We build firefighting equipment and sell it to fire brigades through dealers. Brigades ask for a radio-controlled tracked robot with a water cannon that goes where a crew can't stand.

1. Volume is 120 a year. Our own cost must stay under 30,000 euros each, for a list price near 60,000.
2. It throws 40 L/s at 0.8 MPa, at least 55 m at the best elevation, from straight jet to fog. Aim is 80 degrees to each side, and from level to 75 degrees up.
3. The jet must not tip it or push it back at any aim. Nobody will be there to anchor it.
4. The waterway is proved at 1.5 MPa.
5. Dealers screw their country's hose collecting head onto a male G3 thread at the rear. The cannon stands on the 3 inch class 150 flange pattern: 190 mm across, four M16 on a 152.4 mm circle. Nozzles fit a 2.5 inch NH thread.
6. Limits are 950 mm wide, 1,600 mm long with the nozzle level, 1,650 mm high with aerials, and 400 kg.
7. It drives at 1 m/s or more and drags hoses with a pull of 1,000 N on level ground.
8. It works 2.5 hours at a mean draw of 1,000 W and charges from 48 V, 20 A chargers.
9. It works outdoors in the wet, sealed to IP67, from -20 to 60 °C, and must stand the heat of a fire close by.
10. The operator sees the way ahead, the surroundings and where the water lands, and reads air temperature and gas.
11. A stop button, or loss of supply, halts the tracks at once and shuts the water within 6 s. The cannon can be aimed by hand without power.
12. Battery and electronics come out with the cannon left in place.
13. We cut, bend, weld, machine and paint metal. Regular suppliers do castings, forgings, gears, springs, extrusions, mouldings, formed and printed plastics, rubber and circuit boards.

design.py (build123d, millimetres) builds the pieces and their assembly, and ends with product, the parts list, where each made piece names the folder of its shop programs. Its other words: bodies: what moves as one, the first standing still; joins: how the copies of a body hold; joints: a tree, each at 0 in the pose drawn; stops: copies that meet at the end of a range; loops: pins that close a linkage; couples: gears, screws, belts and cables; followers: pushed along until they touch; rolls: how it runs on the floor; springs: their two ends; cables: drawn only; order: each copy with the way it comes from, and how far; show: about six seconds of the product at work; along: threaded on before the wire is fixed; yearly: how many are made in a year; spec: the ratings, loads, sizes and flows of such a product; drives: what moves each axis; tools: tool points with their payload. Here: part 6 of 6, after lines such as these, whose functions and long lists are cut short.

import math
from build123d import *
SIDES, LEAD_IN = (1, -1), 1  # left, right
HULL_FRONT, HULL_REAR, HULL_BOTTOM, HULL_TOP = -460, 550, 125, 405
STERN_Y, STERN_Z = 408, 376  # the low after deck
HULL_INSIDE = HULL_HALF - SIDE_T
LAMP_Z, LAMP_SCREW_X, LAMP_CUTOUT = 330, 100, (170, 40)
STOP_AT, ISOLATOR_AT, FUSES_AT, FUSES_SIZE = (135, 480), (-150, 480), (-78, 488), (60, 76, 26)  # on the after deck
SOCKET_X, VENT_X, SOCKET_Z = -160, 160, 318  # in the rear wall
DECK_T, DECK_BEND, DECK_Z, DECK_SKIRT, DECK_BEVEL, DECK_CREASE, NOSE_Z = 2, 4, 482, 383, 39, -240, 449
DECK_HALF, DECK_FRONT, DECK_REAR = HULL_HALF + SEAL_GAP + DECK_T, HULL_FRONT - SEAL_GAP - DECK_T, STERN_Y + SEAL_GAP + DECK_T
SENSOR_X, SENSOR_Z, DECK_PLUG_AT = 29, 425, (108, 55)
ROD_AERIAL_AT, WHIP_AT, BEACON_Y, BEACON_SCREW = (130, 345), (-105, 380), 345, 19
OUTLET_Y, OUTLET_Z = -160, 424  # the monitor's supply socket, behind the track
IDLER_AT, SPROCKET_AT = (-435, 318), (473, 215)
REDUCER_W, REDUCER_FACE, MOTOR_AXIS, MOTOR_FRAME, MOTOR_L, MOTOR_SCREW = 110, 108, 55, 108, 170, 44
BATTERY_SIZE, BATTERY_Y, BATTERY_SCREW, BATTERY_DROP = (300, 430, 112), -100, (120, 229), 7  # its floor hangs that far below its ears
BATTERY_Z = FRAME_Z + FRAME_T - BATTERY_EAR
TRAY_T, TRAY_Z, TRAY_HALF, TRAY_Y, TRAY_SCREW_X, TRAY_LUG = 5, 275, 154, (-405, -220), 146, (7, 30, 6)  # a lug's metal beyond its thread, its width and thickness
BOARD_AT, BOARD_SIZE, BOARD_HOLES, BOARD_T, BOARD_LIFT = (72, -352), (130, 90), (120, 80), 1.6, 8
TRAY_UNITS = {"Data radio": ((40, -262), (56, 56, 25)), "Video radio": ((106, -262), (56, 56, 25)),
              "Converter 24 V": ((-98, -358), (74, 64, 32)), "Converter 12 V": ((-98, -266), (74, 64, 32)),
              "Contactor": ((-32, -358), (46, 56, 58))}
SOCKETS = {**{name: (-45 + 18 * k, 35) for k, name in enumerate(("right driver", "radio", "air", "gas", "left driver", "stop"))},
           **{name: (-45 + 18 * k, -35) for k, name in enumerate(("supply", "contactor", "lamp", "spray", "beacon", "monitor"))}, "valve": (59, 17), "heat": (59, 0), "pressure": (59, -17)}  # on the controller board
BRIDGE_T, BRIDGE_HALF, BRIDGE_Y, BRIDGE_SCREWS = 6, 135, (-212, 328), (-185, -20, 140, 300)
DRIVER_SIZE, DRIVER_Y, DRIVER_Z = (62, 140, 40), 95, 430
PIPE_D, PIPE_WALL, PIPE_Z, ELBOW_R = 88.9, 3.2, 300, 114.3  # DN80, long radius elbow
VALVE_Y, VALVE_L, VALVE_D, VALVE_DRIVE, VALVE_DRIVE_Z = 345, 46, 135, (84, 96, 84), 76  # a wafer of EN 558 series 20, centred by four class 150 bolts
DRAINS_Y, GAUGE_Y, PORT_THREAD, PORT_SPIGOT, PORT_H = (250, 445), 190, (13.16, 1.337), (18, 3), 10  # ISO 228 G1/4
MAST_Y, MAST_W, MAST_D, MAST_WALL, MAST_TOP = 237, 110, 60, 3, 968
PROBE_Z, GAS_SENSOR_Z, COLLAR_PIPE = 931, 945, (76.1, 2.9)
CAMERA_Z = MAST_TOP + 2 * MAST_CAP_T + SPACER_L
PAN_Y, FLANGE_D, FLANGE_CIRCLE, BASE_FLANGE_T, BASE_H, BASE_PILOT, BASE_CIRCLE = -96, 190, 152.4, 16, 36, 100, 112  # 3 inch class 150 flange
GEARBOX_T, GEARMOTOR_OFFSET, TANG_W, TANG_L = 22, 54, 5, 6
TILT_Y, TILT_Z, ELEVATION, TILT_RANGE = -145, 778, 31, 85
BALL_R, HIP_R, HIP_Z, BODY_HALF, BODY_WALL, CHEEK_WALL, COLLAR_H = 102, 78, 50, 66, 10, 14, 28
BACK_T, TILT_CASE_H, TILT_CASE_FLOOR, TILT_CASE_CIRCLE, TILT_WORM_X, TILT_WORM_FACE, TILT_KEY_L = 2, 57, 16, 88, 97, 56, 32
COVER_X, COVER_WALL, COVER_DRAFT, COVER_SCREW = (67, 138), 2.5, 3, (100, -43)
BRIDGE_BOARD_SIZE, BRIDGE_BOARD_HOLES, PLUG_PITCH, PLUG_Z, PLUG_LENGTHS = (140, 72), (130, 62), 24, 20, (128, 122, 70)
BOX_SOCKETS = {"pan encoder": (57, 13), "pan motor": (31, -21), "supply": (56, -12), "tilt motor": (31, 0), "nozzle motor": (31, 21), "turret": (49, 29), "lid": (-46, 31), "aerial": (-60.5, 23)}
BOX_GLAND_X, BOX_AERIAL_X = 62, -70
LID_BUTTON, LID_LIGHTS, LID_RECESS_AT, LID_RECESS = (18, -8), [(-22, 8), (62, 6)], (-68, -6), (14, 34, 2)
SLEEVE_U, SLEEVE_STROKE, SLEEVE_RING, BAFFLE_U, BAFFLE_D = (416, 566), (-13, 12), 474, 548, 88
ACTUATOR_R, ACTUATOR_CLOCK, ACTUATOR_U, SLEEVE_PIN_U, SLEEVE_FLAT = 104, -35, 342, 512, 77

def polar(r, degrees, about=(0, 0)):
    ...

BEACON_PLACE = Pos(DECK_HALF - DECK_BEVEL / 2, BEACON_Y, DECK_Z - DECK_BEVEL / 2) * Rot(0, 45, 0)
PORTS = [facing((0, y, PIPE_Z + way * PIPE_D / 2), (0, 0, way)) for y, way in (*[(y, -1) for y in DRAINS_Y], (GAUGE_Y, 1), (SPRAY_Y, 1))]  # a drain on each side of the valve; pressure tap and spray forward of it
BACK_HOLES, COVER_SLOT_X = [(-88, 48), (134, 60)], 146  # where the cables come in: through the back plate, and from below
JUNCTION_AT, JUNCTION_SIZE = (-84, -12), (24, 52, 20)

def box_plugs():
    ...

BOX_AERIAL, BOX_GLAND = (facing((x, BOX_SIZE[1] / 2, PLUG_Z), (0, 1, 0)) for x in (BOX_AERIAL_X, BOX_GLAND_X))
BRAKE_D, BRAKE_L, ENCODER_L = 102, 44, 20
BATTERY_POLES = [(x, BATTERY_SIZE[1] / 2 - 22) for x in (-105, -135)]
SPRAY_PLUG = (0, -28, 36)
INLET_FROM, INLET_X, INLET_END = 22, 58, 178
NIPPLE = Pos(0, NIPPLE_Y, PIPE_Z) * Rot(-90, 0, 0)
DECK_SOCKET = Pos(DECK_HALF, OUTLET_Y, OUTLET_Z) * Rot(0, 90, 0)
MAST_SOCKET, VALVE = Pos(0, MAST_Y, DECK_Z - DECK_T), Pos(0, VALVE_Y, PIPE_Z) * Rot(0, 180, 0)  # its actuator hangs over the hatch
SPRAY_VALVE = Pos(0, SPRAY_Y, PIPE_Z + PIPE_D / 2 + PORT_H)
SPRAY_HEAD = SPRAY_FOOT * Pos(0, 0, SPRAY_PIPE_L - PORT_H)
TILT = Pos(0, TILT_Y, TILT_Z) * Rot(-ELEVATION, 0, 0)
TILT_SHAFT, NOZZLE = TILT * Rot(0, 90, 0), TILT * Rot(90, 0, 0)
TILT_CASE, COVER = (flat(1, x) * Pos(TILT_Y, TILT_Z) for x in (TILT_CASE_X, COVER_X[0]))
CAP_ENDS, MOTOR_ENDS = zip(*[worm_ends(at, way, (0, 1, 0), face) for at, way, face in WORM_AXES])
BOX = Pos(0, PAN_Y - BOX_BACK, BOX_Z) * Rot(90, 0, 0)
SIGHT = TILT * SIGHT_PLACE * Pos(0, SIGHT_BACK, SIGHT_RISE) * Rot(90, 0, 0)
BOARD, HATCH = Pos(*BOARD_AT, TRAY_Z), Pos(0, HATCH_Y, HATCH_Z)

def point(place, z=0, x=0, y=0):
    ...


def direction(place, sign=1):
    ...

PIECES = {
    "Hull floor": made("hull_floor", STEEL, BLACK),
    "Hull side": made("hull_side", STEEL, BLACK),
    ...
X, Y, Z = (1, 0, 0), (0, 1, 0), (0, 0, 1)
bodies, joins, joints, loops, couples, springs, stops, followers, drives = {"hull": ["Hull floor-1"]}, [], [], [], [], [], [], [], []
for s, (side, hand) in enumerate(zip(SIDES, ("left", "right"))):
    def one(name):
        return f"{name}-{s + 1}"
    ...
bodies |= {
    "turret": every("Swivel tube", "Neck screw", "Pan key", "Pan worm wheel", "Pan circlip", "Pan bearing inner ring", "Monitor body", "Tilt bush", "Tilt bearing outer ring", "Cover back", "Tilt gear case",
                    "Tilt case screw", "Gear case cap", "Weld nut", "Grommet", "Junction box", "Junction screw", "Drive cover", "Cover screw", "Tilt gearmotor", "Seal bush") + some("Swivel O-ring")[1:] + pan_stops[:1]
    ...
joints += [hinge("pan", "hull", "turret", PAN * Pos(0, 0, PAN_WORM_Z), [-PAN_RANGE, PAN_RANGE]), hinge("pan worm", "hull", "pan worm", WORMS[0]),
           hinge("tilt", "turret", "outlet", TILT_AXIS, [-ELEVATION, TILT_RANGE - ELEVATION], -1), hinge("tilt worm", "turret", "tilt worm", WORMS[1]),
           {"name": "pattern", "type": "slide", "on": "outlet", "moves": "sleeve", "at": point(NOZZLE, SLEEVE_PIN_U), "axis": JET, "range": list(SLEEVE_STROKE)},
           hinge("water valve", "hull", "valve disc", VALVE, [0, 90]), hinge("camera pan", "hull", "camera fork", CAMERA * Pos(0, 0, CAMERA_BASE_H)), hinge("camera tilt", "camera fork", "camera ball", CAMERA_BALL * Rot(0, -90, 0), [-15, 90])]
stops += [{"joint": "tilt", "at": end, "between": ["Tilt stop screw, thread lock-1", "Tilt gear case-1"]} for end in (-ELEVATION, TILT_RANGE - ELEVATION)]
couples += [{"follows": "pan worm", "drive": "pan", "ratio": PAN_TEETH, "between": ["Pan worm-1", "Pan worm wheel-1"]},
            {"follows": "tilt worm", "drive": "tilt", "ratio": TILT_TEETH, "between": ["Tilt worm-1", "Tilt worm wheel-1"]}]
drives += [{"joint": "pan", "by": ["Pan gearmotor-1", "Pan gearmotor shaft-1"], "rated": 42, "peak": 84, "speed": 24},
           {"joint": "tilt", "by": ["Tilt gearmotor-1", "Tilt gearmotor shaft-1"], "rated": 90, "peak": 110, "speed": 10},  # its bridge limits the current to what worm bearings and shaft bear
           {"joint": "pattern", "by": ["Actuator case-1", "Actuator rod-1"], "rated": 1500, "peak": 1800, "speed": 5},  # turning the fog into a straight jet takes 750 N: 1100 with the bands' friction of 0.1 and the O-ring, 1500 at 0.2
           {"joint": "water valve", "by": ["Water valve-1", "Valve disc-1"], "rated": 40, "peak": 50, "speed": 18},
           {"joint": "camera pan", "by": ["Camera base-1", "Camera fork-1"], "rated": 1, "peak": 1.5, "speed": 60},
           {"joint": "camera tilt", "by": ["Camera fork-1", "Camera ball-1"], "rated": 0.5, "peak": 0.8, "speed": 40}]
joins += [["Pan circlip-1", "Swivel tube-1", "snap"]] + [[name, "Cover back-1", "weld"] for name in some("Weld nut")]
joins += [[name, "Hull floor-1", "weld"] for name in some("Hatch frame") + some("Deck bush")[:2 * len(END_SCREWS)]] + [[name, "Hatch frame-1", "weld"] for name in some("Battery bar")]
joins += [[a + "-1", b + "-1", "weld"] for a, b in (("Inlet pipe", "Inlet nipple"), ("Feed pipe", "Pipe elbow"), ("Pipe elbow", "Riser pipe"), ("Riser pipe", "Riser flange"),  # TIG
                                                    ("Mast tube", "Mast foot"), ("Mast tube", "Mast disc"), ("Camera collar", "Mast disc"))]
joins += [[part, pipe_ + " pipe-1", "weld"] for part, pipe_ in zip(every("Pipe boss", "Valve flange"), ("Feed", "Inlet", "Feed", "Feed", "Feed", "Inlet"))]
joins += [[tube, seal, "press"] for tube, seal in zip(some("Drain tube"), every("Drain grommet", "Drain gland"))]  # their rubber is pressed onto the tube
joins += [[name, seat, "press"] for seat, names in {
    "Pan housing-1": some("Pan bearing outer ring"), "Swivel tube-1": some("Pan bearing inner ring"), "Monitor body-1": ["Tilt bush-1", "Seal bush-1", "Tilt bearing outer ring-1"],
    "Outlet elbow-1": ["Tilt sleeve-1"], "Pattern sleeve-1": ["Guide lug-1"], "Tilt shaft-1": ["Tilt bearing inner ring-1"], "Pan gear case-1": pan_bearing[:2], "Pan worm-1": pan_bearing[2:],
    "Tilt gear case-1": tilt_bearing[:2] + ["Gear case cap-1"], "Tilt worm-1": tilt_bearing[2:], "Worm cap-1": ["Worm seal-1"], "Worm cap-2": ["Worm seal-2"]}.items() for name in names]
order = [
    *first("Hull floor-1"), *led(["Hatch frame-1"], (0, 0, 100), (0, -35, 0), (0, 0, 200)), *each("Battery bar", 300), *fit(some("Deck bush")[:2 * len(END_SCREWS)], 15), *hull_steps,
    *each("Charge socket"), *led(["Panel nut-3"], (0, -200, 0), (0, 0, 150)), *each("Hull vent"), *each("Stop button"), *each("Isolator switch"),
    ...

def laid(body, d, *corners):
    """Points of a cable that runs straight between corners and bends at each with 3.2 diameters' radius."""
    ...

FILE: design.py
def coiled(ends, share, r, turns, *through):
    """A retractile cord round a smooth line; that share of it stays with the first body."""
    line, spots = Spline(*map(Vector, through)), []
    for k in range(4 * turns + 1):
        t = k / (4 * turns)
        frame, swell = Plane(line @ t, x_dir=Vector(X).cross(line % t), z_dir=line % t), min(1, k / 2, (4 * turns - k) / 2)
        p, way = frame.from_local_coords(polar(r * swell, 90 * k)), frame.from_local_coords((*polar(r * swell, 90 * k + 90), line.length / turns / math.tau)) - frame.origin
        spots += [[ends[t > share], [round(v, 2) for v in p], [round(v, 4) for v in way.normalized()]]]
    return spots


def cable(d, *runs, finish="black rubber"):
    return {"d": d, "finish": finish, "through": [spot for run in runs for spot in run]}


def wire(d, start, height, *between, end=None, finish="black rubber"):
    """Inside the hull: up from a terminal, along at that height, and down onto another terminal if one is named."""
    corners = [start, (*start[:2], height)] + [(*p, height)[:3] for p in between] + ([(*end[:2], height), end] if end else [])
    return cable(d, laid("hull", d, *corners), finish=finish)


def socket(name):
    return point(BOARD, BOARD_LIFT + BOARD_T, *SOCKETS[name])


def terminal(unit, x):
    at, size = TRAY_UNITS[unit]
    return at[0] + x, at[1], TRAY_Z + size[2]


def inside(place, *points):
    return [point(place, z, x, y) for x, y, z in points]


# Rails
#   48 V, 80 A, 16 mm2: battery > main fuse > isolator > two-pole contactor > both motor drivers (30 A each, 60 A peak, on 2 x 10 mm2).
#   Charging, 25 A, 4 mm2: socket's plus > charging fuse > the isolator's output, so that its pins are dead with the isolator off; socket's minus > battery.
#   12 V, 10 A: the isolator's output > 10 A branch fuse > converter > controller board, radios, cameras and sensors.
#   24 V, 16 A: the contactor's output studs > 10 A branch fuse > converter > water valve (1.3 A), and deck socket > monitor board (13.2 A with all three motors at their limits).
# All four fuses are changed from outside, under the lid on the after deck.
# Behind the contactor and the converters a lead has both poles in one sheath. Leads are tied down every 150 mm, and the ties aren't drawn
# The leads to what the deck carries, to the tray and to the battery have 300 mm to spare, so that they are plugged in with the deck propped up, or under the hatch; they are drawn taut
# Track motors, their encoders and their spring brakes: a driver each, with three cables; the drivers take their orders by CAN from the controller board.
# Controller board: switches the contactor's coil, the lamp, the beacon and the cooling spray's valve; reads the stop loop, its own inclinometer, the pressure sensor, the nose's temperature sensor
#   and the mast's two probes; sets the water valve by CAN; serial line to the data radio.
# Stop button: lies in series with the contactor's coil, so that drivers, monitor and water valve lose their supply: the brakes close and the water is shut off.
# Monitor board: three bridges. Pan motor and pan encoder have a lead each; the thick coiled cable runs to the turret's junction box, and on to tilt motor and encoder,
#   and by two thin coiled cables to the sight camera and to the nozzle's actuator and encoder. The encoders are absolute, and count the handwheels' turns without a supply.
# Video radio: one cable each from the mast camera (its own steppers, encoders and slip ring) and the driving camera, with their 12 V, and one from the deck socket for the sight camera.
# Mast: its three leads end in one plug on the bridge, and a coil in the tube lets the mast be lifted to reach it.
LIVE, GREY = "red rubber", "#8a8c8e rubber"
POLES = [(x, BATTERY_Y + y, BATTERY_Z - BATTERY_DROP + BATTERY_SIZE[2] + 10) for x, y in BATTERY_POLES]
SWITCH_FOOT, DRIVER_X, MOTOR_Y = STERN_Z - 46, BRIDGE_HALF - BRIDGE_T - DRIVER_SIZE[2], SPROCKET_AT[0] - REDUCER_FACE
MOTOR_X, DRIVE_Z = HULL_INSIDE - MOTOR_AXIS, SPROCKET_AT[1]
MAST_FOOT, MAST_FORK = point(MAST_SOCKET, -BRIDGE_T - 14), (0, MAST_Y, 720)
VALVE_GLANDS = [(x, VALVE_Y - VALVE_DRIVE[1] / 2, PIPE_Z - VALVE_DRIVE_Z - 16) for x in (-24, 24)]


def fuse(x, y):
    return FUSES_AT[0] + x, FUSES_AT[1] + y, STERN_Z - FUSES_SIZE[2]


def isolator(x, y):
    return ISOLATOR_AT[0] + x, ISOLATOR_AT[1] + y, SWITCH_FOOT


def charger(x):
    return SOCKET_X + x, HULL_REAR - 26, SOCKET_Z


cables = [
    wire(8, POLES[0], 316, (-98, 330), end=fuse(-20, -26), finish=LIVE),
    wire(8, fuse(-12, -8), 300, end=isolator(5, -4), finish=LIVE),
    wire(8, terminal("Contactor", -15), 362, (-141, -170), (-141, 330), (-152, 400, 294), (-155, ISOLATOR_AT[1] - 4, 294), isolator(-5, -4), finish=LIVE),
    wire(8, POLES[1], 374, (-135, -170), (-90, -318), end=terminal("Contactor", -6)),
    wire(6, isolator(0, 6), 308, end=fuse(-4, 14), finish=LIVE),
    wire(6, fuse(-20, 8), SOCKET_Z, (charger(5)[0], FUSES_AT[1] + 8), charger(5), finish=LIVE),
    wire(6, (POLES[1][0] - 6, *POLES[1][1:]), SOCKET_Z, (-172, 200), (-172, 490), (charger(-5)[0], 510), charger(-5)),
    wire(4, fuse(-8, -26), 330, (-86, 300), (-86, 60), (-122, 20), (-122, -200), end=terminal("Converter 12 V", -24), finish=LIVE),
    wire(4, terminal("Contactor", -10), 350, end=terminal("Converter 12 V", -10)),
    wire(6, terminal("Contactor", 0), 356, (-70, -200), (-70, 20), (-78, 110, 326), (-78, 400, 326), (*fuse(0, -14)[:2], 326), fuse(0, -14), finish=LIVE),
    wire(6, fuse(6, -26), 318, (-78, 410), (-78, 110), (-62, 20, 342), (-62, -290, 342), (*terminal("Converter 24 V", 24)[:2], 342), terminal("Converter 24 V", 24), finish=LIVE),
    wire(4, terminal("Contactor", -19), 348, end=terminal("Converter 24 V", 8)),
    wire(5, terminal("Converter 24 V", -6), 392, (-76, -200), (-76, 40), (-56, 205), (-56, 205, VALVE_GLANDS[0][2]), (-24, 265, VALVE_GLANDS[0][2]), VALVE_GLANDS[0], finish=LIVE),
    wire(4, socket("valve"), 392, (78, -200), (78, 40), (56, 205), (56, 205, VALVE_GLANDS[1][2]), (24, 265, VALVE_GLANDS[1][2]), VALVE_GLANDS[1]),
    wire(4, socket("spray"), point(SPRAY_VALVE, SPRAY_PLUG[2])[2], (68, -200), (68, -10), (0, 50), *inside(SPRAY_VALVE, SPRAY_PLUG)),
    wire(4, socket("pressure"), 432, (122, -300), (60, -200), (60, -20), (30, 60), (30, 150), end=point(PORTS[2], PORT_H + 56)),
    wire(4, terminal("Converter 12 V", 28), 322, (-60, -312), (0, -312), (0, -387), end=socket("supply")),
    wire(4, terminal("Converter 12 V", 20), 324, (-70, -234), (20, -234), end=terminal("Data radio", -6)),
    wire(4, terminal("Converter 12 V", 12), 330, (-80, -226), (80, -226), end=terminal("Video radio", -10)),
    wire(4, socket("contactor"), 350, end=terminal("Contactor", 18)),
    wire(4, socket("radio"), 322, end=terminal("Data radio", 6)),
    wire(5, socket("lamp"), LAMP_Z, (socket("lamp")[0], HULL_FRONT + 34)),
    wire(5, socket("stop"), 345, (135, -200), (165, -100, 305), (165, 400, 305), (*STOP_AT, 305), (*STOP_AT, STERN_Z - 42)),
    wire(4, socket("beacon"), 360, (107, BEACON_Y), (107, BEACON_Y, point(BEACON_PLACE)[2] + 107 - point(BEACON_PLACE)[0]), point(BEACON_PLACE)),
    wire(4, socket("heat"), 380, (SENSOR_X, -390, SENSOR_Z), (SENSOR_X, DECK_FRONT + 42, SENSOR_Z)),
    wire(4, terminal("Video radio", 18), SENSOR_Z, (-SENSOR_X, -380), (-SENSOR_X, DECK_FRONT + 42)),
    wire(4, socket("monitor"), OUTLET_Z + 3, (110, OUTLET_Y), (DECK_HALF - 10, OUTLET_Y)),
    wire(7, terminal("Converter 24 V", -20), OUTLET_Z - 3, (-60, -230), (90, OUTLET_Y), (DECK_HALF - 10, OUTLET_Y), finish=LIVE),
    wire(3, terminal("Video radio", 12), OUTLET_Z, (112, OUTLET_Y - 5), (DECK_HALF - 10, OUTLET_Y - 5)),
    wire(5, terminal("Data radio", -18), 388, (-105, -180), end=(*WHIP_AT, DECK_Z - 16)),
    wire(5, terminal("Video radio", -20), 388, (86, ROD_AERIAL_AT[1]), (86, ROD_AERIAL_AT[1], 440), (*ROD_AERIAL_AT, 440), (*ROD_AERIAL_AT, DECK_Z - 16)),
    wire(7, terminal("Video radio", 6), 374, (96, 150), end=(-5, MAST_Y - 3, MAST_FOOT[2])),
    wire(4, socket("air"), 366, (68, -200), (68, 180), end=(0, MAST_Y + 7, MAST_FOOT[2])),
    wire(4, socket("gas"), 366, (76, -200), (76, 186), end=(6, MAST_Y, MAST_FOOT[2])),
    cable(7, coiled(("hull", "hull"), 1, 20, 8, point(MAST_SOCKET, 62), MAST_FORK)),
    cable(7, laid("hull", 7, MAST_FORK, (0, MAST_Y, CAMERA_Z))),
    cable(4, laid("hull", 4, MAST_FORK, (-10, MAST_Y + 8, 780), (-10, MAST_Y + 8, PROBE_Z), (0, MAST_Y - MAST_D / 2 + 14, PROBE_Z))),
    cable(4, laid("hull", 4, MAST_FORK, (8, MAST_Y, 780), (8, MAST_Y, GAS_SENSOR_Z), (MAST_W / 2 - 14, MAST_Y, GAS_SENSOR_Z)))]

for side, hand in zip(SIDES, ("left", "right")):
    def at(x, y, z):
        return side * x, y, z

    cables += [wire(12, terminal("Contactor", 9 + 6 * side), 408, at(56, -200, 408), at(56, -20, 408), at(48, 30, 408), at(48, DRIVER_Y, 408), at(DRIVER_X, DRIVER_Y, 408), finish=LIVE),
               wire(4, socket(f"{hand} driver"), 446, at(66, -200, 446), at(66, DRIVER_Y, 446), at(DRIVER_X, DRIVER_Y, 446))]
    for d, x, z, to in ((10, 54, 420, (MOTOR_X - 56, MOTOR_Y - 110, DRIVE_Z + 22)), (5, 66, 430, (MOTOR_X, MOTOR_Y - MOTOR_L - BRAKE_L / 2, DRIVE_Z + BRAKE_D / 2)),
                        (5, 72, 438, (MOTOR_X, MOTOR_Y - MOTOR_L - BRAKE_L - ENCODER_L / 2, DRIVE_Z + 29))):  # motor, brake, encoder
        cables += [cable(d, laid("hull", d, at(DRIVER_X, DRIVER_Y, z), at(x, DRIVER_Y, z), at(x, to[1], z), at(x, to[1], 355), at(*to[:2], 300), at(*to)))]

PLUG_ENDS = [point(BOX * p, length) for p, length in zip(box_plugs(), PLUG_LENGTHS)]
PAN_MOTOR_END, BACK_Z = inside(MOTOR_ENDS[0], (-7, GEARMOTOR_OFFSET, -95), (7, GEARMOTOR_OFFSET, -95)), BODY_HALF - COVER_X[0]
JUNCTION_POSTS = [(JUNCTION_AT[0], JUNCTION_AT[1] + y, BACK_Z + BACK_T + JUNCTION_SIZE[2] - 6) for y in (-18, -11, 12, 21)]


def box_wire(name, *start):
    return cable(2, laid("hull", 2, *inside(BOX, *start, (*BOX_SOCKETS[name], 30), (*BOX_SOCKETS[name], 18))))


def over(post, z):
    return *post[:2], z


cables += [
    cable(8, laid("hull", 8, point(DECK_SOCKET, 18, -30), (222, OUTLET_Y, 500), (200, *PLUG_ENDS[2][1:]), PLUG_ENDS[2])),
    cable(7, laid("hull", 7, PLUG_ENDS[1], (244, *PLUG_ENDS[1][1:]), (214, -110, 526), (160, 20, 512), (130, PAN_MOTOR_END[0][1], PAN_MOTOR_END[0][2]), PAN_MOTOR_END[0]), finish=GREY),
    cable(7, laid("hull", 7, PLUG_ENDS[0], (250, *PLUG_ENDS[0][1:]), (226, -90, 548), (176, 4, 566), (120, 66, 612), (70, *PAN_MOTOR_END[1][1:]), PAN_MOTOR_END[1]), finish=GREY),
    *[box_wire(name, (85, k * PLUG_PITCH, PLUG_Z), (81, k * PLUG_PITCH, PLUG_Z), (70, k * PLUG_PITCH, 30)) for k, name in ((1, "pan encoder"), (0, "pan motor"), (-1, "supply"))],
    *[box_wire(name, (BOX_GLAND_X, 38, PLUG_Z), (BOX_GLAND_X, 33, PLUG_Z), (BOX_GLAND_X + 2, 21, 30)) for name in ("tilt motor", "nozzle motor", "turret")],
    *[box_wire("lid", (*at, 30)) for at in (LID_BUTTON, *LID_LIGHTS)],
    cable(1.2, laid("hull", 1.2, *inside(BOX, (BOX_AERIAL_X, 40, PLUG_Z), (BOX_AERIAL_X, 33, PLUG_Z), (*BOX_SOCKETS["aerial"], PLUG_Z), (*BOX_SOCKETS["aerial"], 13)))),
    cable(8, laid("hull", 8, point(BOX * BOX_GLAND, -8), point(BOX * BOX_GLAND, 26)),
          coiled(("hull", "turret"), 0.78, 15, 19, (84, -206, 636), (114, -145, 620), (119, -80, 608), (117, -25, 603), (109, 22, 616), (101, 26, 652)),
          laid("turret", 8, *inside(COVER, (158, -114, 33), (134, -89, 33), (0, -88, 40), (-66, -66, 48), over(JUNCTION_POSTS[0], 48), JUNCTION_POSTS[0]))),
    cable(5, laid("turret", 5, *inside(COVER, JUNCTION_POSTS[1], over(JUNCTION_POSTS[1], 63), (40, 20, 63), (124, 54, 63), (124, 54, 30)), point(MOTOR_ENDS[1], -95, 0, GEARMOTOR_OFFSET))),
    cable(7, laid("outlet", 7, *inside(TILT, (85, -ACTUATOR_U + 28, -60), (85, -ACTUATOR_U + 56, -60), (74, -ACTUATOR_U + 66, -86))),
          coiled(("outlet", "turret"), 0.5, 11, 15, *inside(TILT, (68, -262, -94), (54, -208, -92), (48, -165, -76), (44, -134, -42), (40, -124, -6))),
          laid("turret", 7, *inside(COVER, (-106, 54, -26), (*BACK_HOLES[0], -18), (*BACK_HOLES[0], 46), over(JUNCTION_POSTS[2], 46), JUNCTION_POSTS[2]))),
    cable(5, laid("outlet", 5, point(SIGHT, -54), point(SIGHT, -60)),  # 900 mm of retractile cord, 70 closed, over the ball: its way is 220 with the nozzle level and 90 at the top
          coiled(("outlet", "turret"), 0.3, 10, 14, point(SIGHT, -68), *inside(Pos(0, TILT_Y, TILT_Z), (-48, 56, 116), (-42, 88, 88), (-10, 120, 68), (40, *BACK_HOLES[1]))),
          laid("turret", 5, *inside(COVER, (*BACK_HOLES[1], -18), (*BACK_HOLES[1], 63), (40, 34, 63), over(JUNCTION_POSTS[3], 63), JUNCTION_POSTS[3])))]

product = {
    "name": "Tracked firefighting robot with water cannon",
    "yearly": 120,
    "pieces": PIECES, "bodies": bodies, "joins": joins, "joints": joints, "loops": loops, "couples": couples, "springs": springs, "stops": stops, "followers": followers, "drives": drives,
    "rolls": {"along": [0, -1, 0], "wheels": [[name, bodies[name][1]] for name in ("left rear wheel", "right rear wheel")], "driven_by": "left rear wheel"},
    "tools": [{"on": "Baffle-1", "at": point(NOZZLE, BAFFLE_U + 16), "payload_kg": 2}],  # the water that stands in elbow and nozzle
    "cables": cables, "order": order,
    "show": [{"move": {"left track": 360, "right track": 360, "camera pan": 40, "water valve": 90}, "seconds": 1.5},
             {"move": {"pan": 60, "tilt": 30, "camera pan": 60, "camera tilt": 30, "water valve": 0}, "seconds": 1.5},
             {"move": {"pattern": SLEEVE_STROKE[0]}, "light": True, "seconds": 0.7},
             {"move": {"pan": -60, "tilt": -20, "camera pan": -60, "camera tilt": 0, "pattern": SLEEVE_STROKE[1], "water valve": 45}, "seconds": 2},
             {"move": {"pan": 0, "tilt": 0, "camera pan": 0, "pattern": 0, "water valve": 0}, "seconds": 1}],
    "spec": {"grams": 300000,
             "size": [860, 1390, 1470], "volts": 48, "watts": 1000, "run_hours": 2.5, "ip": 67, "celsius": [-20, 60], "use": "vehicle, outdoor, wet",
             "flows": [{"of": "water", "bar": 10, "in": point(NIPPLE, INLET_END - 16, INLET_X), "out": out, "open": {"water valve": 0}, "shut": {"water valve": 90}, "bore": clear}
                       for out, clear in ((point(NOZZLE, BAFFLE_U, 54), 3), (point(SPRAY_HEAD, 18), 3))],  # the nozzle's ring gap is 3.6; the cooling spray
             # Weight holds the robot down with 800 N m about the rear wheels and 1300 N m sideways; recoil tips it with F x (0.778 cos e - 0.428 sin e) at elevation e.
             # The relief valve on the hose inlet dumps a surge at once. The tilt encoder caps the water valve's opening at what passes 0.45 MPa level, 0.5 at 10 degrees,
             # 0.6 at 20 and the full 0.8 MPa from 31 up with the relief valve blowing: 720 N m at most, without the pressure sensor, which only checks.
             # Tilt waits for the valve. Slope (by the inclinometer) and hose drag (by the track drivers' current) come off that limit.
             # Should the hull still rear, it lands after 15 degrees on the tracks' rear ramps, where weight holds 1290 N m against the 1150 of a full jet.
             "loads": [{"on": "Baffle-1", "newtons": 1600, "way": direction(NOZZLE, -1), "at": point(NOZZLE, BAFFLE_U)},  # recoil at 40 L/s and 0.8 MPa
                       *[{"in": name + "-1", "bar": 15} for name in ("Feed pipe", "Monitor body", "Outlet elbow", "Nozzle barrel")]],
             "mates": [["Monitor base-1", f"PCD {FLANGE_CIRCLE}"], ["Inlet nipple-1", "G3"]]},
}
